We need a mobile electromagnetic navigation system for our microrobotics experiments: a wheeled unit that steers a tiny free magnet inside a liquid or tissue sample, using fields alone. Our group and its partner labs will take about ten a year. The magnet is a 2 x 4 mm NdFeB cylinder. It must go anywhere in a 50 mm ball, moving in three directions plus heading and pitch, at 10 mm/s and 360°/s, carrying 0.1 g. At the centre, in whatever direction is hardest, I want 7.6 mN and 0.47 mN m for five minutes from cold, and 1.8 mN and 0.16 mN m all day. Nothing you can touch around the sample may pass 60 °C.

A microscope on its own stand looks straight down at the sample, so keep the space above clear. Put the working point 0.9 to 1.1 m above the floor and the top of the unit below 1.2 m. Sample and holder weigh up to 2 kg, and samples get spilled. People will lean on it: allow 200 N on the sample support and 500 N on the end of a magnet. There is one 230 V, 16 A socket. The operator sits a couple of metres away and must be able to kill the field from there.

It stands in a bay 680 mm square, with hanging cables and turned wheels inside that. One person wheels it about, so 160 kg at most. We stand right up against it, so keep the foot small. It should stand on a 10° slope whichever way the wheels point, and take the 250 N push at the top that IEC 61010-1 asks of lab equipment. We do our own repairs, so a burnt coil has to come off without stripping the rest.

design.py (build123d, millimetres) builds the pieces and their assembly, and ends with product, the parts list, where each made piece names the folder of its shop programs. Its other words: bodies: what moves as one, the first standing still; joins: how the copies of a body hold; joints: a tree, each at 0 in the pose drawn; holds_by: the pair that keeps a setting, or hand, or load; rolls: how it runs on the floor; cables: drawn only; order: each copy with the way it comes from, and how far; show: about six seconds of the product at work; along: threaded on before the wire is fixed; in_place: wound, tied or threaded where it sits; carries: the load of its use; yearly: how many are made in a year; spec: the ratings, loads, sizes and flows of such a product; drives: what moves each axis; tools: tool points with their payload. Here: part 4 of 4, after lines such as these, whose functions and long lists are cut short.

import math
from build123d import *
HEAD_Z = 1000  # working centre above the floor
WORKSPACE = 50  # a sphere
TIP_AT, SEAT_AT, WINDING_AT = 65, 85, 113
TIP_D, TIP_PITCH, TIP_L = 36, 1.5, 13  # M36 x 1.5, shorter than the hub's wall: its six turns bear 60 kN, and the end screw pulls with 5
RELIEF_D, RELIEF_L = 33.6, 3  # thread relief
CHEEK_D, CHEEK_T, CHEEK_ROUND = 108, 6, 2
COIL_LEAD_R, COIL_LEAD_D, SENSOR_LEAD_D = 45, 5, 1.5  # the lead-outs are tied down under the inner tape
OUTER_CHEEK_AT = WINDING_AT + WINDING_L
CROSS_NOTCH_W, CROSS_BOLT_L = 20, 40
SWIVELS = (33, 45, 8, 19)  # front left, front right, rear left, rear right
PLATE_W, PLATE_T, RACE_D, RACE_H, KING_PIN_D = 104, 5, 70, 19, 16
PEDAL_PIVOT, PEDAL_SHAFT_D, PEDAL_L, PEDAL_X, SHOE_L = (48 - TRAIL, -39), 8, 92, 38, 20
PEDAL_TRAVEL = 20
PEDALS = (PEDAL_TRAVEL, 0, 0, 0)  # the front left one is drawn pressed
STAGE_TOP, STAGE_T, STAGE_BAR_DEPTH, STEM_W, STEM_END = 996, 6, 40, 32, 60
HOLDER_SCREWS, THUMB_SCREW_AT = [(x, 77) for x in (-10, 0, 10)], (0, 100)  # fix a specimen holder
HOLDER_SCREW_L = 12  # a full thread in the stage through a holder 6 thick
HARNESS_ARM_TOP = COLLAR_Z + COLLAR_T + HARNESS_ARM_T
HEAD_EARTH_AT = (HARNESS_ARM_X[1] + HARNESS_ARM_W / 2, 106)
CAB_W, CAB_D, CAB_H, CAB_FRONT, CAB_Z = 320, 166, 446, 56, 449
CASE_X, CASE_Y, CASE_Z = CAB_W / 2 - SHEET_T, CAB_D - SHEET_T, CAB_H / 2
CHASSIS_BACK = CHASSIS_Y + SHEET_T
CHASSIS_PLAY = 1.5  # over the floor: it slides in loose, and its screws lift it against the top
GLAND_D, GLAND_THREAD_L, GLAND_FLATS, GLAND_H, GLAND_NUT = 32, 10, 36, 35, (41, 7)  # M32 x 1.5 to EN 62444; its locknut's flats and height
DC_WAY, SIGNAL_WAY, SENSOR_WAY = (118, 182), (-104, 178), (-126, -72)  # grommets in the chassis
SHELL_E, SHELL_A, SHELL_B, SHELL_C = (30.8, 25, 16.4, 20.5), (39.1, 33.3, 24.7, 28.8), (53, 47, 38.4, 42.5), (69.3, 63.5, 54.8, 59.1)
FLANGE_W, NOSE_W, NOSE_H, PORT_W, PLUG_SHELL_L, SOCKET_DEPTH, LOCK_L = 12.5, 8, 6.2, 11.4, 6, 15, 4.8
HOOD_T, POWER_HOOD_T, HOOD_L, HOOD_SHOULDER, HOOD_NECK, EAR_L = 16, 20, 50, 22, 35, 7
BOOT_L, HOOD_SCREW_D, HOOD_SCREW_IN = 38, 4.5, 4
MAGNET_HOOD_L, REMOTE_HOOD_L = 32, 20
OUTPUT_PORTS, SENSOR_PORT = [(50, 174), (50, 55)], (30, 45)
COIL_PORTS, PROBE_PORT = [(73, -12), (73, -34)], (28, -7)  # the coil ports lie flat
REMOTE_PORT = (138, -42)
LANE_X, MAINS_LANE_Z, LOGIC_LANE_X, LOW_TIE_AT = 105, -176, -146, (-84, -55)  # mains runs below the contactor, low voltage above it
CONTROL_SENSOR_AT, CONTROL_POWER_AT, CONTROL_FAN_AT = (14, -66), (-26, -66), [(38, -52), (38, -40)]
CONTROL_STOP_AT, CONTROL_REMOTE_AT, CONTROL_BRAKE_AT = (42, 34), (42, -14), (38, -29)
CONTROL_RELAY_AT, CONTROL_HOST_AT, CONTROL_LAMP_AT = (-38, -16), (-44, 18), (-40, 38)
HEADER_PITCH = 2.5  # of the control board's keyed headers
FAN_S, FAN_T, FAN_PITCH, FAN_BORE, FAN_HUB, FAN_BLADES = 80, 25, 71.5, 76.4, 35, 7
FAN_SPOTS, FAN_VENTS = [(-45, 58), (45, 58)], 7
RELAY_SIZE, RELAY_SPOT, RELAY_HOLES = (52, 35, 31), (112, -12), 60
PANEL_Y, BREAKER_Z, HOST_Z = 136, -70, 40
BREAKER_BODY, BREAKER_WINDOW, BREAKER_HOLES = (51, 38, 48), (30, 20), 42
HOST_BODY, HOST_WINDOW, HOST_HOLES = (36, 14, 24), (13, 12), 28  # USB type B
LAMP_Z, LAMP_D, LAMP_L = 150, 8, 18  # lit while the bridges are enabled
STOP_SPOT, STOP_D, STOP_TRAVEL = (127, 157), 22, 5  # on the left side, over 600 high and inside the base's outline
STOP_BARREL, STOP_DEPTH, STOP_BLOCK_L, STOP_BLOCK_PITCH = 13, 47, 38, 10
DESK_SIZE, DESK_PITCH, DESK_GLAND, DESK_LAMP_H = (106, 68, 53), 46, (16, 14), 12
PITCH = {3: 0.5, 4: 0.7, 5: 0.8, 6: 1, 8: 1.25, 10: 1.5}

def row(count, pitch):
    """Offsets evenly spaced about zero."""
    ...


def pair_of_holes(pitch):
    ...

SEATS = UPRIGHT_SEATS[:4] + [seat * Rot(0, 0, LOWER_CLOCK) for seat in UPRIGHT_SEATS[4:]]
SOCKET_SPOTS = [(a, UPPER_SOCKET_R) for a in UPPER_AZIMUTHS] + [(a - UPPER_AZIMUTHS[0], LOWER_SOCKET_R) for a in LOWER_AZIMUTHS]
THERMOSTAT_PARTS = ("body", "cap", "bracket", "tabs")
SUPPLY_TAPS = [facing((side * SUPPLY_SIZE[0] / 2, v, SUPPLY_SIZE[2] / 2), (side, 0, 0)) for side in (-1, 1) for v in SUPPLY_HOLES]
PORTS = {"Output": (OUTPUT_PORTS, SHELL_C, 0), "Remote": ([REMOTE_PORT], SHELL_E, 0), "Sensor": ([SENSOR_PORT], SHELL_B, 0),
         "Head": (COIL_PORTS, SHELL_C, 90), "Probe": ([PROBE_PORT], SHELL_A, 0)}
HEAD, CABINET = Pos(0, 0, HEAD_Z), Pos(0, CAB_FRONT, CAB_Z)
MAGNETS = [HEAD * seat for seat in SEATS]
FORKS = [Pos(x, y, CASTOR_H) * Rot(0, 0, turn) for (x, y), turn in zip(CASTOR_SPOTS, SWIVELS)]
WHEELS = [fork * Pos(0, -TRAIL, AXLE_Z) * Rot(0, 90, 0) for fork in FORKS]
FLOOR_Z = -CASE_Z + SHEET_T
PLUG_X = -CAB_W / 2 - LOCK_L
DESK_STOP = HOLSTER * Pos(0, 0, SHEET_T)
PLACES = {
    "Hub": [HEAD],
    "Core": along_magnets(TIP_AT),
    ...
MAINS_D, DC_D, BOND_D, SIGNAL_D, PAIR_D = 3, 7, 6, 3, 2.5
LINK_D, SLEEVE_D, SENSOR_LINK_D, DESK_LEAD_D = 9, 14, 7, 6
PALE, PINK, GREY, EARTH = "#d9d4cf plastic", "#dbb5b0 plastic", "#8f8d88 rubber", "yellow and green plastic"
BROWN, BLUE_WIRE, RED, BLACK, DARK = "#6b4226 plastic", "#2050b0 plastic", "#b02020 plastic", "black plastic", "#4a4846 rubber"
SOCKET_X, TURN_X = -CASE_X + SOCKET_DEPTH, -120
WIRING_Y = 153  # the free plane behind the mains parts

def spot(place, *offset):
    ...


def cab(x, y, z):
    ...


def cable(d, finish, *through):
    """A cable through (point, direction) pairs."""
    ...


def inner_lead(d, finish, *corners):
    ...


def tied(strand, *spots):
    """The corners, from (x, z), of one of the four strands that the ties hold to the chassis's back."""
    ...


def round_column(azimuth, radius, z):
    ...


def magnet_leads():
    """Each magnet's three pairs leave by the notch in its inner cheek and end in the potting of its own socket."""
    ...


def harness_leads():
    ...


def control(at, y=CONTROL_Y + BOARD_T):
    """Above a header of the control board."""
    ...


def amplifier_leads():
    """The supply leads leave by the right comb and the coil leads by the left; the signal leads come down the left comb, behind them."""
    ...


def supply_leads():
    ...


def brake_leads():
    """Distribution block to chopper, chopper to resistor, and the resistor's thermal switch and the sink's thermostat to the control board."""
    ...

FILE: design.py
def signal_leads():
    def to_header(at, y=WIRING_Y):
        return control(at, y), control(at)

    def up_the_lane(strand, start, at, y):
        return *tied(strand, (LANE_X, start), (LANE_X, 128)), (LANE_X - 3, y, 128), *to_header(at, y)
    way_x, way_z = SENSOR_WAY
    relay_x, relay_y = RELAY_SPOT[0] + 16, CHASSIS_BACK + RELAY_SIZE[2]
    stop_x, (stop_y, stop_z) = STOP_DEPTH - 8 - CAB_W / 2, STOP_SPOT
    # Each of the stop's blocks has a wire at either end: the front one, on pins 1 and 2, breaks the whole chain, and the rear one, on 3 and 4, the enable.
    stop_terminals = [(stop_x + 2 * SENSOR_LEAD_D * k, stop_y + v, side) for k, v in enumerate(row(2, STOP_BLOCK_PITCH)) for side in (-1, 1)]
    stop_ends = [[(x, y, stop_z + side * (STOP_BLOCK_L / 2 + run)) for y, run in ((block_y, 0), (block_y, 9), (WIRING_Y + 4 - 2 * k, 9))]
                 for k, (x, block_y, side) in enumerate(stop_terminals)]
    stop_pins = [(CONTROL_STOP_AT[0], CONTROL_STOP_AT[1] + v) for v in row(4, HEADER_PITCH)]
    leads = [inner_lead(6, GREY, (SOCKET_X, *SENSOR_PORT), (TURN_X - 2, *SENSOR_PORT), (way_x + 3, SENSOR_PORT[0], way_z + 6), (way_x + 3, WIRING_Y - 5, way_z + 6), *to_header(CONTROL_SENSOR_AT, WIRING_Y - 5)),
             inner_lead(PAIR_D, BLACK, (relay_x, relay_y, RELAY_SPOT[1]), (relay_x, relay_y + 13, RELAY_SPOT[1]), (relay_x, relay_y + 13, 12), *up_the_lane(0, 48, CONTROL_RELAY_AT, WIRING_Y - 2)),
             *[inner_lead(SENSOR_LEAD_D, GREY, *end, *to_header(pin, end[-1][1])) for end, pin in zip(stop_ends, stop_pins)],
             inner_lead(4, GREY, (SOCKET_X, *REMOTE_PORT), (way_x, *REMOTE_PORT), *to_header(CONTROL_REMOTE_AT, REMOTE_PORT[0])),
             inner_lead(PAIR_D, BLACK, (CAB_W / 2 - LAMP_L, PANEL_Y, LAMP_Z), (126, PANEL_Y, LAMP_Z), (126, 114, 92), *up_the_lane(1, 90, CONTROL_LAMP_AT, WIRING_Y + 4)),
             inner_lead(4, BLACK, (CASE_X - HOST_BODY[2], PANEL_Y, HOST_Z), (LANE_X, PANEL_Y, HOST_Z), *up_the_lane(2, 62, CONTROL_HOST_AT, WIRING_Y + 1))]
    for k, (x, y) in enumerate(FAN_SPOTS):  # along the floor in front of the fans, and out at the shroud's corner
        front, low, z = y - FAN_S / 2, FLOOR_Z + 2 + 3 * k, way_z - 7 + 2 * k
        leads.append(inner_lead(PAIR_D, BLACK, (x - 20, front, low), (x - 35, front - 4, low), (way_x, front - 4, low), (way_x + 4 * k - 2, 80, z),
                                (way_x + 4 * k - 2, 140, z), *to_header(CONTROL_FAN_AT[k], 140)))
    return leads


def links():
    """The three cables that hang in loops on the left side. Each is gripped by the clamps in its two hoods; the coil links wear a loose sleeve but for their first 65."""
    out, back, down = (-1, 0, 0), (1, 0, 0), (0, 0, -1)
    big, small = PLUG_X - HOOD_L, PLUG_X - BOOT_L
    upper = [(cab(big, *OUTPUT_PORTS[0]), (-1, 0, -0.45)), (cab(-266, 52, 136), (-0.65, 0, -0.75)), (cab(-304, 60, 58), down), (cab(-244, 73, -16), back), (cab(small, *COIL_PORTS[0]), back)]
    lower = [(cab(big, *OUTPUT_PORTS[1]), (-1, 0, -0.45)), (cab(-268, 50, 26), (-0.85, 0, -0.53)), (cab(-308, 54, -26), down), (cab(-256, 66, -66), (1, 0.1, 0.35)), (cab(small, *COIL_PORTS[1]), (1, 0, 0.35))]
    return [*[part for link in (upper, lower) for part in (cable(LINK_D, DARK, *link), cable(SLEEVE_D, GREY, *link[1:]))],
            cable(SENSOR_LINK_D, GREY, (cab(big, *SENSOR_PORT), out), (cab(-268, 30, 36), (-1, 0, -0.4)), (cab(-311, 30, -8), down), (cab(-268, 30, -42), back), (cab(small, *PROBE_PORT), (1, 0, 0.3)))]


def desk_lead():
    """A coiled six-core cord, 0.6 m at rest and 3 m drawn out, that hangs behind the cabinet; its coils are left out"""
    (y, z), end = REMOTE_PORT, spot(DESK_STOP, DESK_SIZE[0] / 2 + DESK_GLAND[1], 0, DESK_SIZE[2] / 2)
    return cable(DESK_LEAD_D, DARK, (cab(PLUG_X - REMOTE_HOOD_L / 2, y + HOOD_T / 2, z), (0, 1, 0)), (cab(-165, 188, z - 18), (0.6, 0.5, -0.6)), (cab(-60, 200, -140), (1, 0, 0)),
                 (end + Vector(36, 0, -110), (0, 0, 1)), (end + Vector(36, 0, -36), (0, 0, 1)), (end, (-1, 0, 0)))


# ---------------------------------------------------------------- product

BLUE, WHITE, BRIGHT = "#14518c paint", "#f0eadf paint", "stainless steel"
ALUMINIUM, SHEET = "aluminium 6061-T6", "aluminium 5052-H32"
# The catch with which the pedal locks the swivel is left out.
CASTOR = "swivel castor with side pedal that locks wheel and swivel, 150 x 38 PU, plate 104 x 104, 250 kg, pedal within 120 of the swivel axis"
THERMOSTAT = "bimetal disc thermostat, 70 C, opens when hot, 10 A"
FAN = "axial fan with brushless motor and tacho output, 80 x 80 x 25, 12 V 5.8 W, 5500 rpm, 97 m3/h, 150 Pa"
MAIN = "enclosed power supply 230 V to 48 V 3200 W, 67 A, with fans, fuse and terminal cover, 326 x 107 x 41"
LOGIC = "enclosed power supply 12 V 50 W, 4.2 A, with terminal cover, 99 x 82 x 30"
LAMP = "panel indicator lamp 8 mm, LED, 12 V DC, amber"
STOP = "latching emergency stop switch for a 22 mm hole, 40 mm mushroom head, 2 NC, 10 A"
DESK = "emergency stop station 106 x 68 x 53, latching 40 mm mushroom head, 2 NC, with an amber 22 mm LED lamp 12 V DC"
GLAND = "cable gland M32 x 1.5 with locknut, cable 11 to 21 mm, nylon, IP68"
TIE = "cable tie 3.6 x 140, heat-stabilised"


def made(name, material, finish, **more):
    return {name: {"folder": name.lower().replace(" ", "_"), "material": material, "finish": finish, **more}}


def bought(name, what, material, finish, grams, **more):
    return {name: {"bought": what, "material": material, "finish": finish, "grams": grams, **more}}


def standard(finish, parts):
    return {name: {"bought": what, "finish": finish} for name, what in parts.items()}


def thread(d, start, end, male=False, pitch=None):
    return {"male": male, "d": d, "pitch": pitch or PITCH[d], "from": list(start), "to": list(end)}


def tapped(d, spots, top, bottom):
    return [thread(d, (x, y, top), (x, y, bottom)) for x, y in spots]


def each(name, picks=None):
    return [f"{name}-{k}" for k in picks or range(1, len(PLACES[name]) + 1)]


def way_of(place, local=(0, 0, 1)):
    return [round(v, 6) for v in spot(place, *local) - place.position]


def put(names, way, travel):
    return {"put": names, "from": list(way), "travel": travel}


def fit(name, travel, picks=None, back=False):
    """Steps that bring copies in along their own axes, those that share a direction together."""
    ways = {}
    for k in picks or range(1, len(PLACES[name]) + 1):
        ways.setdefault(tuple(way_of(PLACES[name][k - 1], (0, 0, -1 if back else 1))), []).append(f"{name}-{k}")
    return [put(names, way, travel) for way, names in ways.items()]


def coil_steps(k):
    """A bobbin is bonded, wound over its thermistor and thermal switch, and taped on the bench."""
    outward = way_of(MAGNETS[k - 1])
    return {"group": f"coil {k}", "steps": [{"put": [f"Inner cheek-{k}"]}, put([f"Former-{k}"], outward, 10), put([f"Outer cheek-{k}"], outward, 10),
                                            *[put([f"{name}-{k}"], way_of(MAGNETS[k - 1], (0, -1, 0)), 30) for name in ("Thermistor", "Thermal switch")],
                                            *[{"put": [f"{name}-{k}"], "in_place": "wound"} for name in ("Coil winding", "Inner tape", "Outer tape")]]}


def socket_steps(k):
    """A magnet's socket gets its diode and its coil's leads, and is potted on the bench."""
    return {"group": f"socket {k}", "steps": [{"put": [f"Magnet socket-{k}"]}, put([f"Coil diode-{k}"], UP, 10), {"put": [f"Socket potting-{k}"], "in_place": "poured"}]}


def gap_steps(names, rise):
    """Steps that bring each magnet's connector parts in along its gap, and then down or up into the socket plate."""
    count = len(names) // len(SOCKET_SPOTS)
    return [{"put": names[count * k:count * (k + 1)], "path": [[0, 0, rise], list(round_column(azimuth, 280, 0) - HEAD.position)]}
            for k, (azimuth, _) in reversed(list(enumerate(SOCKET_SPOTS)))]


def earth_steps(k):
    return [*fit("Earth stud", 12, [k], back=True), *fit("Toothed washer", 12, [k + 2]), *fit("Earth lug", 12, [k + 2]), *fit("Earth nut", 12, [k + 1])]


def hinge(name, on, place, axis, **more):
    return {"name": name, "type": "hinge", "on": on, "moves": name, "at": list(place.position), "axis": way_of(place, axis), **more}


CASTORS = [("Front", 1, "front left"), ("Front", 2, "front right"), ("Rear", 1, "rear left"), ("Rear", 2, "rear right")]
BRAKE_PEDALS = [f"{side} pedal-{k}" for k in (1, 2) for side in ("Left", "Right")]  # in the castors' order
UP, DOWN, AHEAD, BEHIND, LEFT, RIGHT = (0, 0, 1), (0, 0, -1), (0, -1, 0), (0, 1, 0), (-1, 0, 0), (1, 0, 0)
EIGHT = range(1, 9)
LOCK, LOCK_THREADS = "D-sub screw lock M3, 4.8 high, stud 6 long", [thread(3, (0, 0, -0.75), (0, 0, -6), male=True), thread(3, (0, 0, LOCK_L), (0, 0, LOCK_L - 3.5))]

product = {
    "name": "Mobile electromagnetic navigation system",
    "yearly": 10,
    "pieces": {
        **made("Hub", ALUMINIUM, BLUE, threads=[thread(TIP_D, spot(seat, 0, 0, TIP_AT + TIP_L), spot(seat, 0, 0, TIP_AT), pitch=TIP_PITCH) for seat in SEATS]),
        **made("Core", "cold-heading steel C10C", "nickel", threads=[thread(TIP_D, (0, 0, 0), (0, 0, TIP_L - RELIEF_L), male=True, pitch=TIP_PITCH)]),
        **made("Inner cheek", ALUMINIUM, BLUE), **made("Outer cheek", ALUMINIUM, BLUE), **made("End disc", ALUMINIUM, WHITE),
        **made("Former", "phenolic laminate", "#8a6a3a plastic"), **made("Head mount", ALUMINIUM, WHITE), **made("Socket plate", SHEET, "black paint"),
        **made("Base plate", "mild steel S235", WHITE), **made("Cross plate", "mild steel S235", BLUE), **made("Ballast", "mild steel S235", "black paint"),
        **made("Column", "stainless steel 304", WHITE), **made("Column foot", "stainless steel 304", WHITE), **made("Column top", "stainless steel 304", WHITE),
        **made("Saddle", ALUMINIUM, BLUE), **made("Strap", ALUMINIUM, BLUE),
        **made("Stage collar", ALUMINIUM, BLUE), **made("Stage arm", ALUMINIUM, BLUE), **made("Post bar", ALUMINIUM, BLUE),
        **made("Post", ALUMINIUM, WHITE), **made("Stage", ALUMINIUM, BLUE), **made("Harness arm", ALUMINIUM, BLUE),
        **made("Case", SHEET, WHITE), **made("Left side", SHEET, WHITE), **made("Right side", SHEET, WHITE), **made("Rear cover", SHEET, WHITE),
        **made("Chassis", SHEET, "aluminium"), **made("Supply bracket", SHEET, "aluminium"), **made("Grille", SHEET, "black paint"), **made("Heat sink", "aluminium 6063-T6", "aluminium"),
        **made("Brake sink", "aluminium 6063-T6", "aluminium"), **made("Fan shroud", SHEET, "aluminium"), **made("Holster", SHEET, WHITE),
        **made("Lead comb", "PC V0", "black plastic"), **made("Sink insulator", "PC V0", "black plastic"),  # the insulator is cut from self-adhesive film
        **made("Amplifier board", "FR4", "green"), **made("Control board", "FR4", "green"),
        **bought("Coil winding", "enamelled copper wire 2.36 mm, class 200, 148 m (630 turns, 20 A)", "copper", "#ab461b copper", 5800),
        **bought("Inner tape", "glass cloth tape 41 wide, black", "fabric", "black plastic", 10),
        **bought("Outer tape", "glass cloth tape 13 wide, black", "fabric", "black plastic", 3),
        **bought("Thermistor", "NTC thermistor probe 10 k, 3 x 12", "epoxy", "black plastic", 0.2),
        **bought("Thermal switch", "bimetal thermal switch for windings, opens at 80 C, 2 A, 20 x 8 x 4", "PBT", "white plastic", 1.5),
        # it takes the coil's 10.6 J at about 70 V if a link, plug or lead opens under current; its legs are left out
        **bought("Coil diode", "bidirectional TVS diode 15KPA58CA, 58 V, 15 kW, P600", "epoxy", "black plastic", 2.5),
        **bought("Socket potting", "flame-retardant epoxy potting resin, 8 ml", "epoxy", "black plastic", 11),
        **bought("Steered magnet", "NdFeB magnet 2 x 4, gold plated", "NdFeB", "gold", 0.094, prop=True),
        **bought("Front castor plate", CASTOR, "zinc steel", "zinc steel", 560), **bought("Rear castor plate", CASTOR, "zinc steel", "zinc steel", 560),
        **bought("Front castor fork", CASTOR, "zinc steel", "zinc steel", 900), **bought("Rear castor fork", CASTOR, "zinc steel", "zinc steel", 900),
        **bought("Front wheel", CASTOR, "zinc steel", "zinc steel", 950), **bought("Rear wheel", CASTOR, "zinc steel", "zinc steel", 950),
        **bought("Front tread", CASTOR, "polyurethane rubber", "#0c5f9e plastic", 260), **bought("Rear tread", CASTOR, "polyurethane rubber", "#0c5f9e plastic", 260),
        **bought("Left pedal", CASTOR, "zinc steel", "zinc steel", 95), **bought("Right pedal", CASTOR, "zinc steel", "zinc steel", 95),
        **bought("Cross plate bolt", "ultra-low head socket screw M10 x 40, head 19 x 2", "stainless steel", BRIGHT, 27, threads=[thread(10, (0, 0, 0), (0, 0, -CROSS_BOLT_L), male=True)]),
        **bought("Thumb screw", "knurled thumb screw DIN 653 M5 x 12, head 20 x 4", "stainless steel", BRIGHT, 12, threads=[thread(5, (0, 0, 0), (0, 0, -HOLDER_SCREW_L), male=True)]),
        **bought("Jack screw", "D-sub thumb screw M3 x 25", "brass", "nickel", 5, threads=[thread(3, (0, 0, -HOOD_SHOULDER + 2), (0, 0, -HOOD_SHOULDER - 3), male=True)]),
        **bought("Amplifier spacer", "aluminium round spacer M3 x 5, plain, outside 6", "aluminium", "aluminium", 0.27),
        **bought("Brake sink spacer", "steatite spacer M4 x 6, plain, outside 8", "ceramic", "white plastic", 0.56),
        **bought("Screw lock", LOCK, "brass", "nickel", 1.2, threads=LOCK_THREADS), **bought("Magnet screw lock", LOCK, "brass", "nickel", 1.2, threads=LOCK_THREADS),
        **bought("Earth lug", "crimp ring terminal M5, 1.5-2.5 mm2", "copper, tinned", "tin", 0.9), **bought("Base earth lug", "crimp ring terminal M10, 1.5-2.5 mm2", "copper, tinned", "tin", 1.8),
        **bought("Toothed washer", "toothed lock washer DIN 6797 A, M5", "stainless steel", BRIGHT, 0.2),
        **bought("Base toothed washer", "toothed lock washer DIN 6797 A, M10", "stainless steel", BRIGHT, 0.9),
        **bought("Earth bar toothed washer", "toothed lock washer DIN 6797 A, M4", "stainless steel", BRIGHT, 0.1),
        **bought("Grommet", "open rubber grommet, bore 28, flange 40, for a 35 mm hole in 2 mm sheet", "rubber", "#9a9894 rubber", 5.3),
        **bought("Harness clip", "rubber-lined P-clip 19 mm, stainless band 15 wide, M6", "stainless steel", BRIGHT, 15),
        **bought("Harness gland", GLAND, "PA6", "#b9ab94 plastic", 26, threads=[thread(GLAND_D, (0, 0, -0.5), (0, 0, -GLAND_THREAD_L), male=True, pitch=1.5)]),
        **bought("Gland nut", GLAND, "PA6", "#b9ab94 plastic", 5, threads=[thread(GLAND_D, (0, 0, 0), (0, 0, GLAND_NUT[1]), pitch=1.5)]),
        **bought("Cable tie", TIE, "PA66", "black plastic", 0.4, flexible=True), **bought("Comb tie", TIE, "PA66", "black plastic", 0.5, flexible=True),  # with their tails cut off
        **bought("Rating label", "self-adhesive aluminium rating label 64 x 24, blank", "aluminium", "aluminium", 1.2),
        **bought("Fan frame", FAN, "pbt, glass-filled", "black plastic", 70), **bought("Fan rotor", FAN, "pbt, glass-filled", "dark grey plastic", 35),
        **bought("Thermal pad", "ultra-soft thermal gap pad 40 x 36 x 6, 6 W/mK, squeezed to 5", "silicone", "#8fa8b8 rubber", 25),
        **bought("Thermostat body", THERMOSTAT, "phenolic", "black plastic", 2.4), **bought("Thermostat cap", THERMOSTAT, "aluminium", "aluminium", 0.8),
        **bought("Thermostat bracket", THERMOSTAT, "zinc steel", "zinc steel", 1.5), **bought("Thermostat tabs", THERMOSTAT, "tinned brass", "tin", 1.4),
        **bought("Main supply", MAIN, "aluminium", "aluminium", 2760, threads=[thread(4, place.position, spot(place, 0, 0, -5)) for place in SUPPLY_TAPS]),
        **bought("Logic supply", LOGIC, "aluminium", "aluminium", 230),
        **bought("Main terminal cover", MAIN, "PC V0", "clear", 2.4), **bought("Logic terminal cover", LOGIC, "PC V0", "clear", 2.4),
        **bought("Brake chopper", "brake chopper module for a 48 V rail, on at 53 V, 150 A peak, flanged", "aluminium", "black paint", 210),
        **bought("Brake resistor", "aluminium-housed brake resistor 0.39 ohm, 300 W on a heat sink, with thermal switch", "aluminium", "aluminium", 280),
        **bought("Field lamp", LAMP, "brass", "#d08a20 plastic", 6, threads=[thread(LAMP_D, (0, 0, -0.5), (0, 0, -LAMP_L), male=True, pitch=0.75)]),

        **bought("Field lamp nut", LAMP, "brass", "nickel", 1, threads=[thread(LAMP_D, (0, 0, 0), (0, 0, 2), pitch=0.75)]),
        **bought("Contactor", "power relay, 2 poles 30 A 250 V, coil 12 V 1.7 W, flanged", "PBT V0", "black plastic", 86),
        **bought("Distribution block", "distribution terminal block, 2 poles 100 A, 1 in, 1 plain way and 8 fused ways of 25 A", "PA6 V0", "grey plastic", 240),
        **bought("Earth bar", "brass earth terminal bar, 9 ways, 100 x 9 x 10", "brass", "brass", 67),
        **bought("Mains inlet", "IEC appliance inlet C20 with mains filter, 16 A 250 V, screwed", "PA6 V0", "black plastic", 110),
        **bought("Breaker", "rocker switch with circuit breaker, 2 poles 16 A 250 V", "PA6 V0", "black plastic", 130, threads=tapped(3, pair_of_holes(BREAKER_HOLES), 0, -6)),
        **bought("Host socket", "USB type B panel socket with lead", "PVC", "black plastic", 15, threads=tapped(3, pair_of_holes(HOST_HOLES), 0, -6)),
        **bought("Stop button body", STOP, "PA6", "#e0c020 plastic", 14, threads=[thread(STOP_D, (0, 0, -0.5), (0, 0, -STOP_BARREL), male=True, pitch=1.5)]),
        **bought("Stop button head", STOP, "PA6", "red plastic", 14), **bought("Stop button contacts", STOP, "PA6", "grey plastic", 28),
        **bought("Stop button nut", STOP, "PA6", "grey plastic", 4, threads=[thread(STOP_D, (0, 0, 0), (0, 0, 6), pitch=1.5)]),
        **bought("Desk stop box", DESK, "PC", "#e0c020 plastic", 230), **bought("Desk stop head", DESK, "PA6", "red plastic", 14), **bought("Desk lamp", DESK, "PC", "#d08a20 plastic", 18),
        # Both ends of the upper link have their first contact turned round, pin for socket, and those of the lower link their last, so that the links cannot be crossed.
        # Every plug that carries coil current is held by socket screws, and comes off only with a key.
        **bought("Output socket", "D-sub power socket 8W8, shell C, 8 x 20 A", "steel", "nickel", 35, threads=tapped(3, pair_of_holes(SHELL_C[1]), 0, -4)),
        **bought("Output plug", "D-sub power plug 8W8, shell C, 8 x 20 A, metal hood", "zinc", "#b89c7a paint", 120),
        **bought("Sensor socket", "D-sub socket, 25 poles, shell B", "steel", "nickel", 14, threads=tapped(3, pair_of_holes(SHELL_B[1]), 0, -4)),
        **bought("Sensor plug", "D-sub plug, 25 poles, shell B, moulded hood", "PVC", "#a3a099 plastic", 40),
        **bought("Head socket", "D-sub power socket 8W8, shell C, 8 x 20 A", "steel", "nickel", 35, threads=tapped(3, pair_of_holes(SHELL_C[1]), 0, -4)),
        **bought("Head plug", "D-sub power plug 8W8, shell C, 8 x 20 A, shouldered metal hood", "zinc", "#ab9c88 paint", 100),
        **bought("Magnet socket", "D-sub socket 7W2, shell A, 2 x 30 A and 5 signal contacts", "brass", "nickel", 14, threads=tapped(3, pair_of_holes(SHELL_A[1]), 0, -4)),
        **bought("Magnet plug", "D-sub plug 7W2, shell A, 2 x 30 A and 5 signal contacts, plastic hood", "PBT", "black plastic", 22),
        **bought("Remote socket", "D-sub socket, 9 poles, shell E", "steel", "nickel", 7, threads=tapped(3, pair_of_holes(SHELL_E[1]), 0, -4)),
        # on the desk stop's cord; without it the stop chain is open
        **bought("Remote plug", "D-sub plug, 9 poles, shell E, hood with side outlet and cord clamp", "PBT", "black plastic", 14),
        **bought("Probe socket", "D-sub socket, 26 poles high density, shell A", "steel", "nickel", 10, threads=tapped(3, pair_of_holes(SHELL_A[1]), 0, -4)),
        **bought("Probe plug", "D-sub plug, 26 poles high density, shell A, metal hood", "zinc", "#ab9c88 paint", 45),
        # Screws but the grille's are A4 stainless, since stray steel would distort the field map. Cores and the screws of head, column and stage get medium threadlocker.
        # Collar and strap screws are drawn up to 2 N m, end screws to 10 N m.
        **standard(BRIGHT, {
            "Castor bolt": "ISO4762 M10x35", "Castor nut": "ISO7040 M10", "Foot screw": "ISO4762 M8x65", "Strap screw": "ISO4762 M5x25", "Wing screw": "ISO4762 M6x12",
            "Head screw": "ISO4762 M6x70", "Mount screw": "ISO7380 M6x20", "Dowel": "ISO2338 3x10", "Mount pin": "ISO2338 4x10", "Column pin": "ISO2338 4x10",
            "Ballast pin": "ISO2338 4x10", "Magnet plug screw": "ISO4762 M3x10", "End washer": "ISO7089 M10", "End screw": "ISO4762 M10x25",
            "Collar screw": "ISO4762 M5x25", "Collar nut": "ISO7040 M5", "Stage arm screw": "ISO4762 M6x25", "Post screw": "ISO4762 M5x8", "Stage screw": "ISO7380 M6x16",
            "Holder screw": "ISO7380 M4x12", "Harness arm screw": "ISO4762 M5x16", "Clip screw": "ISO7380 M6x10", "Head earth screw": "ISO4762 M5x8",
            "Wing nut insert": "CLINCH M6", "Case clinch nut": "CLINCH M4", "Side clinch nut": "CLINCH M4", "Chassis clinch nut": "CLINCH M4", "Earth stud": "STUD M5x10", "Guide pin": "STUD M4x10",
            "Side screw": "ISO4762 M4x8", "Rear screw": "ISO7380 M4x8", "Chassis screw": "ISO7380 M4x8", "Fan screw": "ISO4762 M4x30", "Heat sink screw": "ISO4762 M4x10",
            "Amplifier screw": "ISO4762 M3x12", "Control standoff": "STANDOFF M3x12", "Control screw": "ISO4762 M3x6", "Main supply screw": "ISO7380 M4x6",
            "Bracket screw": "ISO4762 M4x6", "Brake resistor screw": "ISO4762 M4x10", "Logic clinch nut": "CLINCH M3", "Logic supply screw": "ISO4762 M3x8",
            "Ear screw": "ISO4762 M4x6", "Earth bar screw": "ISO4762 M4x16", "Inlet screw": "ISO7380 M3x10", "Inlet nut": "ISO10511 M3", "Panel screw": "ISO7380 M3x6",
            "Side earth screw": "ISO4762 M5x10", "Earth nut": "ISO4032 M5", "Plug screw": "ISO4762 M3x10", "Head plug screw": "ISO4762 M3x25",
            "Shroud clinch nut": "CLINCH M4", "Shroud screw": "ISO7380 M4x8", "Holster clinch nut": "CLINCH M4", "Holster screw": "ISO7380 M4x8",
            "Comb screw": "ISO7380 M4x10", "Thermostat screw": "ISO4762 M3x6", "Brake sink screw": "ISO4762 M4x16"}),
        **standard("blackened steel", {"Grille screw": "ISO7380 M4x8"}),
    },
    "bodies": {
        "frame": ["Base plate-1"],
        **{f"{corner} swivel": [f"{end} castor fork-{k}"] for end, k, corner in CASTORS},
        **{f"{corner} wheel": [f"{end} wheel-{k}", f"{end} tread-{k}"] for end, k, corner in CASTORS},
        **{f"{corner} brake": [pedal] for (_, _, corner), pedal in zip(CASTORS, BRAKE_PEDALS)},
        "left fan": ["Fan rotor-1"], "right fan": ["Fan rotor-2"], "stop button": ["Stop button head-1"], "desk stop": ["Desk stop head-1"], "device": ["Steered magnet-1"],
    },
    "joins": [
        ["Column foot-1", "Column-1", "weld"], ["Column top-1", "Column-1", "weld"],  # TIG all round, dressed flush
        *[[f"{end} tread-{k}", f"{end} wheel-{k}", "glue"] for end, k, _ in CASTORS],  # cast onto the primed rim by the castor's maker
        ["Rating label-1", "Column-1", "glue"], ["Stage collar-1", "Column-1", "clamp"],
        *[[name, "Column-1", "clamp"] for name in each("Saddle") + each("Strap")],
        *[[f"{a}-{k}", f"{b}-{k}", kind] for k in EIGHT for a, b, kind in (
            ("Former", "Inner cheek", "glue"), ("Former", "Outer cheek", "glue"), ("Coil winding", "Former", "glue"), ("Inner tape", "Coil winding", "glue"),
            ("Outer tape", "Coil winding", "glue"), ("Thermistor", "Coil winding", "glue"), ("Thermal switch", "Coil winding", "glue"),
            ("Coil diode", "Magnet socket", "solder"), ("Socket potting", "Magnet socket", "glue"))],
        *[[name, piece, "press"] for pins, piece in (("Dowel", "Hub-1"), ("Mount pin", "Head mount-1"), ("Column pin", "Column-1"), ("Ballast pin", "Ballast-1")) for name in each(pins)],
        *[[name, "Heat sink-1", "glue"] for name in each("Thermal pad")],  # held by its own tack and the board over it
        ["Sink insulator-1", "Heat sink-1", "glue"], ["Desk stop box-1", "Holster-1", "rests"],
        *[[name, "Case-1", "press"] for name in each("Wing nut insert") + each("Case clinch nut") + each("Guide pin")],
        *[[name, piece, "press"] for nuts, piece in (("Shroud clinch nut", "Fan shroud-1"), ("Holster clinch nut", "Rear cover-1")) for name in each(nuts)],
        *[[name, "Chassis-1", "press"] for name in each("Chassis clinch nut") + each("Logic clinch nut") + each("Control standoff")],
        *[[name, "Left side-1", "press"] for name in each("Side clinch nut", (1, 2))],
        *[[name, "Right side-1", "press"] for name in each("Side clinch nut", (3, 4))],
        *[[name, sheet, "press"] for name, sheet in zip(each("Earth stud"), ("Right side-1", "Case-1", "Rear cover-1", "Left side-1"))],
        *[[name, "Chassis-1", "snap"] for name in each("Grommet")],
        *[[name, piece, "tie"] for ties, piece in (("Cable tie", "Chassis-1"), ("Comb tie", "Lead comb-1")) for name in each(ties)],
    ],
    "joints": [
        *[hinge(f"{corner} swivel", "frame", fork * Pos(0, 0, -PLATE_T - RACE_H), UP) for (_, _, corner), fork in zip(CASTORS, FORKS)],
        *[hinge(f"{corner} wheel", f"{corner} swivel", wheel, UP) for (_, _, corner), wheel in zip(CASTORS, WHEELS)],
        *[hinge(f"{corner} brake", f"{corner} swivel", fork * Pos(0, *PEDAL_PIVOT), RIGHT, range=[-pose, PEDAL_TRAVEL - pose],
                holds_by=[pedal, f"{end} castor fork-{k}"]) for (end, k, corner), fork, pedal, pose in zip(CASTORS, FORKS, BRAKE_PEDALS, PEDALS)],
        *[hinge(name, "frame", place, UP) for name, place in zip(("left fan", "right fan"), PLACES["Fan rotor"])],
        *[{**hinge(name, "frame", PLACES[head][0], DOWN, range=[0, STOP_TRAVEL]), "type": "slide"} for name, head in (("stop button", "Stop button head"), ("desk stop", "Desk stop head"))],
        # The field moves the free magnet up to 25 from the centre in any direction, and turns it without end in heading and pitch. Set currents alone do not hold it:
        # it lies in the user's specimen or vessel of liquid, whose holder is screwed to the stage, and the host closes the position loop through the user's microscope.
        {"name": "steer", "type": "turn-slide", "on": "frame", "moves": "device", "at": [0, 0, HEAD_Z], "axis": list(Vector(1, 1, 1).normalized()),
         "about": list(Vector(0, 1, 1).normalized()), "range": {"slide": [-WORKSPACE / 2, WORKSPACE / 2]}, "holds_by": "load"},
    ],
    # One upper coil at 20 A gives 21 mT at the centre, with 1.75 T in its core, and a lower one 18. There the eight give, in the worst direction, 37 mT without a pull,
    # or a pull of 0.6 T/m beside 5 mT; in the best, 1.6 T/m. The host sets the currents by a map of each coil's field, measured on the finished head.
    # The controller, by the thermistors, holds the bare windings to 60 C: 6.8 A (12.6 mT or 0.14 T/m) for good, 13 A (24 mT or 0.36 T/m) for 20 minutes from cold, 20 A for 7.
    # The magnet's moment is 0.0126 A m2 and its weight 0.9 mN. The ratings are the worst direction's at the centre only. They fall toward the open top:
    # the least in the workspace, at its upper rim, are 0.2 mN and 5.6 mT for good, and 1.8 mN and 16 mT at 20 A.
    # Magnet and payload, 1.9 mN, are carried for good anywhere in the workspace with the magnet upright (6.7 A at most). In its worst heading they take 7 A at the centre
    "drives": [{"joint": "steer.slide", "by": ["Coil winding-1", "Steered magnet-1"], "rated": 0.0018, "peak": 0.0076, "speed": 10},
               {"joint": "steer.turn", "by": ["Coil winding-5", "Steered magnet-1"], "rated": 0.00016, "peak": 0.00047, "speed": 360},
               *[{"joint": name, "by": [f"Fan frame-{k}", f"Fan rotor-{k}"], "rated": 0.005, "peak": 0.01, "speed": 33000} for k, name in enumerate(("left fan", "right fan"), 1)]],
    "tools": [{"on": "Steered magnet-1", "at": [0, 0, HEAD_Z], "payload_kg": 0.0001}],
    "rolls": {"along": list(AHEAD), "wheels": [[f"{corner} wheel", f"{end} tread-{k}"] for end, k, corner in CASTORS]},
    # 230 V, 16 A: inlet with filter, two-pole breaker, then the logic supply directly and the main supply through the contactor (2.5 mm2; 1.5 mm2 to the logic supply).
    # Earth: the bar sits on the bare chassis, with a wire to each supply and to a stud on case, rear cover and each side; from the left side on to the base and,
    # from a stud of its own, to the stage bracket. Each lug takes one wire. Column and head are bonded to the base through their bare seats. They and the grille lie by 48 V only.
    # 48 V minus (10 mm2) and 12 V minus are bonded to the bar and meet nowhere else, so a coil or lead that chafes on the frame trips its amplifier, and no power returns by a signal lead.
    # 48 V, 67 A: main supply, 16 mm2 to the distribution block, one fused 2.5 mm2 pair to each amplifier. Eight warm coils at 20 A take 2.2 kW, or 47 A with the bridges.
    # Brake: the chopper hangs on the block by a 6 mm2 pair and switches 0.39 ohm across the rail from 53 V. Eight coils dropped from 20 A return 85 J and lift the rail to 54 V;
    # four swung at 20 A and 5 Hz put 280 W into the resistor, whose leads are glass-sleeved.
    # Air: the fans drive 59 m3/h through the shroud; 34 pass the amplifiers' fins, and the rest sweeps the boards. At 20 A in all coils that sink rises 17 K.
    # The resistor's own sink stands after it, under the grille, and reaches about 135 C at 280 W.
    # Coils 1 to 8, 20 A: amplifier, output socket, link cable, head socket, harness (2.5 mm2 PTFE pairs), magnet plug and socket, with a diode across the coil.
    # Each amplifier makes its own 12 V and 3.3 V, limits its current to 22.5 A by itself, and latches off in about 1 us if either leg draws 65 A from its rail.
    # 12 V, 4.2 A: logic supply to the control board (1.2 A), which feeds both fans, the contactor's coil and both field lamps, and makes 3.3 V and the 3 V reference.
    # Each winding's thermistor and thermal switch: magnet socket, screened four-core lead, probe socket (where the switches are put in series), link cable, sensor socket, control board.
    # Each amplifier has one screened lead to the control board: two PWM lines, enable, current and its zero, and rail voltage. Each fan's lead has a third core for its tacho. The host comes in by USB.
    # Stop chain: stop button, desk stop, the brake resistor's thermal switch, the sink's thermostat, the eight switches in the windings and the watchdog lie in series with the
    # contactor's coil and the amplifiers' enable; a pulled desk stop, sensor link or magnet plug opens it too. The desk stop and its field lamp are set down at the operator's hand.
    # The controller also drops enable and contactor if a fan stands, or if a coil's current does not follow its bridge: a tripped amplifier, or an open link, which a short
    # test pulse finds at each arming. After a trip it stays off until the host arms it again.
    # Clip and gland grip the harness. On the chassis's back, ties keep the mains leads 12 or more from all low-voltage ones; in front, the combs keep every lead 3.5 behind the case's flanges.
    "cables": [*magnet_leads(), *harness_leads(), *amplifier_leads(), *supply_leads(), *brake_leads(), *signal_leads(), *links(), desk_lead()],
    # The harness belongs to the cabinet: it is threaded in through the gland and its crimp contacts are clicked into the sockets before the left side goes on.
    # The ties are threaded through the bare chassis, and drawn tight once it is wired.
    # Service: the rear cover opens on the control board and both supplies, which unscrew from behind. For an amplifier, free the output and sensor sockets from the left side,
    # unplug stop, desk stop and fans at the control board, free the sheets' earth wires at the bar, take out side and top screws, and draw the chassis to the right, between its guide pins,
    # with the right side. The fans then lie under the shroud's four screws. A coil slides off its core, with its potted socket, once its plug, screw locks and end screw are out.
    "order": [
        {"put": ["Ballast-1"]}, *fit("Ballast pin", 12), *fit("Base plate", 20),
        {"group": "column", "steps": [{"put": ["Column foot-1"]}, put(["Column-1"], UP, 30), put(["Column top-1"], UP, 15), *fit("Column pin", 12)]},
        put(["@column"], UP, 20), *fit("Foot screw", 70), put(["Rating label-1"], AHEAD, 20),
        *[put([f"{end} {part}-{k}" for part in ("castor plate", "castor fork", "wheel", "tread")] + [pedal], DOWN, 30)
          for (end, k, _), pedal in zip(CASTORS, BRAKE_PEDALS)],
        *[put(each("Castor nut", picks), way, 90)  # brought in from outside, and held under the plate with a spanner
          for picks, way in (((1, 3, 5, 7), AHEAD), ((9, 11, 13, 15), BEHIND), ((2, 4, 10, 12), LEFT), ((6, 8, 14, 16), RIGHT))],
        *fit("Cross plate", 20), *fit("Base toothed washer", 5), *fit("Base earth lug", 10), *fit("Castor bolt", 40), *fit("Cross plate bolt", 45),
        {"group": "amplifiers", "steps": [
            {"put": ["Heat sink-1"]}, *fit("Sink insulator", 10), *fit("Amplifier spacer", 10), *fit("Thermal pad", 10), *fit("Amplifier board", 10), *fit("Amplifier screw", 15),
            put([f"Thermostat {part}-1" for part in THERMOSTAT_PARTS], RIGHT, 10), *fit("Thermostat screw", 10), *fit("Lead comb", 25), *fit("Comb screw", 15), {"put": each("Comb tie"), "in_place": "tied"}]},
        {"group": "brake", "steps": [{"put": ["Brake sink-1"]}, *fit("Brake resistor", 10), *fit("Brake resistor screw", 15)]},
        {"group": "supply", "steps": [{"put": ["Main supply-1", "Main terminal cover-1"]}, put(each("Supply bracket", (1, 2)), RIGHT, 10), put(each("Supply bracket", (3, 4)), LEFT, 10),
                                      *fit("Main supply screw", 10)]},
        {"group": "chassis", "steps": [
            {"put": ["Chassis-1"]}, *fit("Chassis clinch nut", 5), *fit("Logic clinch nut", 5), *fit("Control standoff", 15, back=True), *fit("Grommet", 10),
            {"put": each("Cable tie"), "in_place": "tied"}, put(["@amplifiers"], AHEAD, 20), *fit("Heat sink screw", 15),
            *fit("Brake sink spacer", 10), put(["@brake"], AHEAD, 20), *fit("Brake sink screw", 20), *fit("Control board", 20), *fit("Control screw", 10),
            put(["@supply"], BEHIND, 50), *fit("Bracket screw", 10), put(["Logic supply-1", "Logic terminal cover-1"], BEHIND, 50), *fit("Logic supply screw", 10),
            *fit("Contactor", 20), *fit("Distribution block", 20), *fit("Brake chopper", 20), *fit("Ear screw", 10), *fit("Earth bar", 20),
            *fit("Earth bar toothed washer", 5), *fit("Earth bar screw", 20)]},
        {"group": "left side", "steps": [
            {"put": ["Left side-1"]}, *fit("Side clinch nut", 5, (1, 2)), *earth_steps(4),
            *[step for name in PORTS for step in fit(f"{name} socket", 15, back=True)], *fit("Screw lock", 10),
            put(["Stop button body-1", "Stop button head-1"], LEFT, 50), *fit("Stop button nut", 15), *fit("Stop button contacts", 10, back=True),
            *fit("Toothed washer", 5, [2]), *fit("Earth lug", 10, (2, 7)), *fit("Side earth screw", 15), *fit("Earth nut", 10, [1])]},
        {"group": "right side", "steps": [
            {"put": ["Right side-1"]}, *fit("Side clinch nut", 5, (3, 4)), *earth_steps(1), *fit("Mains inlet", 70), *fit("Inlet screw", 15), *fit("Inlet nut", 8),
            *fit("Breaker", 25, back=True), *fit("Host socket", 25, back=True), *fit("Panel screw", 10), *fit("Field lamp", 25), *fit("Field lamp nut", 20)]},
        {"group": "rear cover", "steps": [{"put": ["Rear cover-1"]}, *fit("Holster clinch nut", 5), *earth_steps(3), put(["Holster-1"], BEHIND, 10), *fit("Holster screw", 10)]},
        {"group": "shroud", "steps": [{"put": ["Fan shroud-1"]}, *fit("Shroud clinch nut", 5)]},
        {"group": "cabinet", "steps": [
            {"put": ["Case-1"]}, *earth_steps(2), *fit("Guide pin", 12, back=True), *fit("Wing nut insert", 5), *fit("Case clinch nut", 5, range(7, len(PLACES["Case clinch nut"]) + 1)),
            *[{"put": each("Case clinch nut", picks), "path": [[5 * way, 0, 0], [0, 30, 0], [-30 * way, 0, 0]]} for picks, way in (((1, 2, 3), 1), ((4, 5, 6), -1))],
            *fit("Harness gland", 15), *fit("Gland nut", 12),
            *[put([f"Fan frame-{k}", f"Fan rotor-{k}"], UP, 30) for k in (1, 2)], *fit("Fan screw", 35), put(["@shroud"], UP, 40), *fit("Shroud screw", 10),
            {"put": ["@chassis"], "path": [[0, 0, -CHASSIS_PLAY / 2], [330, 0, 0]]}, *fit("Chassis screw", 10), put(["@left side"], LEFT, 60), put(["@right side"], RIGHT, 70), *fit("Side screw", 10),
            put(["@rear cover"], BEHIND, 50), *fit("Rear screw", 10), *fit("Grille", 10), *fit("Grille screw", 10), put(each("Saddle"), AHEAD, 10), *fit("Wing screw", 15)]},
        put(["@cabinet"], BEHIND, 80), put(each("Strap"), AHEAD, 60), *fit("Strap screw", 30),
        {"group": "bracket", "steps": [
            {"put": ["Stage arm-1"]}, *fit("Stage collar", 10), *fit("Post bar", 10), *fit("Stage arm screw", 30), *fit("Harness arm", 10), *fit("Harness arm screw", 20),
            *fit("Harness clip", 10), *fit("Clip screw", 12), *fit("Toothed washer", 5, [1]), *fit("Earth lug", 10, [1]), *fit("Head earth screw", 10)]},
        put(["@bracket"], UP, 160), *fit("Collar screw", 30), *fit("Collar nut", 12),
        *[coil_steps(k) for k in EIGHT],
        {"group": "mount", "steps": [{"put": ["Head mount-1"]}, put(["Mount pin-1"], UP, 12), put(["Mount pin-2"], DOWN, 45)]},
        {"group": "hub", "steps": [{"put": ["Hub-1"]}, *fit("Dowel", 12), put(["@mount"], DOWN, 10), *fit("Head screw", 125)]},
        *fit("Socket plate", 10), put(["@hub"], UP, 50), *fit("Mount screw", 25),
        # The head is built up on the column, so that nothing heavier than one coil is lifted; each lower coil is screwed fast before the next.
        *[put([f"Core-{k}"], way_of(MAGNETS[k - 1]), 25) for k in reversed(EIGHT)],
        *[step for k in reversed(EIGHT) for step in (put([f"@coil {k}"], way_of(MAGNETS[k - 1]), 200), *fit("End disc", 10, [k]), *fit("End washer", 10, [k]), *fit("End screw", 30, [k]))],
        *[socket_steps(k) for k in EIGHT], *gap_steps([f"@socket {k}" for k in EIGHT], 8),
        *gap_steps(each("Magnet screw lock"), -8), *gap_steps(each("Magnet plug"), -40), *gap_steps(each("Magnet plug screw"), -40),
        *fit("Post", 340), *fit("Post screw", 12), *fit("Stage", 70), *fit("Stage screw", 20), *fit("Holder screw", 15), *fit("Thumb screw", 15),
        *[step for name in PORTS for step in fit(f"{name} plug", 15)], *fit("Plug screw", 55), *fit("Head plug screw", 30), *fit("Jack screw", 30),
        put(["Desk stop box-1", "Desk stop head-1", "Desk lamp-1"], UP, 50),
        put(["Steered magnet-1"], UP, 80),
    ],
    "show": [{"move": {"front left brake": -PEDAL_TRAVEL}, "seconds": 0.4},
             {"move": {f"{corner} swivel": -turn for (_, _, corner), turn in zip(CASTORS, SWIVELS)}, "seconds": 0.7},
             {"move": {"roll": -300}, "seconds": 1.4},
             {"move": {f"{corner} brake": PEDAL_TRAVEL - pose for (_, _, corner), pose in zip(CASTORS, PEDALS)}, "seconds": 0.4},
             {"move": {"steer.slide": WORKSPACE / 2, "steer.turn": 180, "left fan": 720, "right fan": 720}, "seconds": 1.2},
             {"move": {"steer.slide": -WORKSPACE / 2, "steer.turn": -180, "left fan": 1800, "right fan": 1800}, "seconds": 1.8}],
    "carries": [{"on": ["Stage-1"], "newtons": 20}],  # a specimen in its holder
    "spec": {"grams": 155000, "volts": 230, "watts": 2450, "ip": 20,
             # a hand that leans on what stands out, or pushes the cart by a magnet
             "loads": [{"on": "Stage-1", "newtons": 200, "way": list(DOWN), "at": [0, HOLDER_SCREWS[1][1], STAGE_TOP]},
                       {"on": "Harness arm-1", "newtons": 200, "way": list(DOWN), "at": [*HEAD_EARTH_AT, HARNESS_ARM_TOP]},
                       {"on": "Outer cheek-1", "newtons": 500, "way": list(DOWN), "at": list(spot(MAGNETS[0], 0, CHEEK_D / 2, OUTER_CHEEK_AT))}]},
}
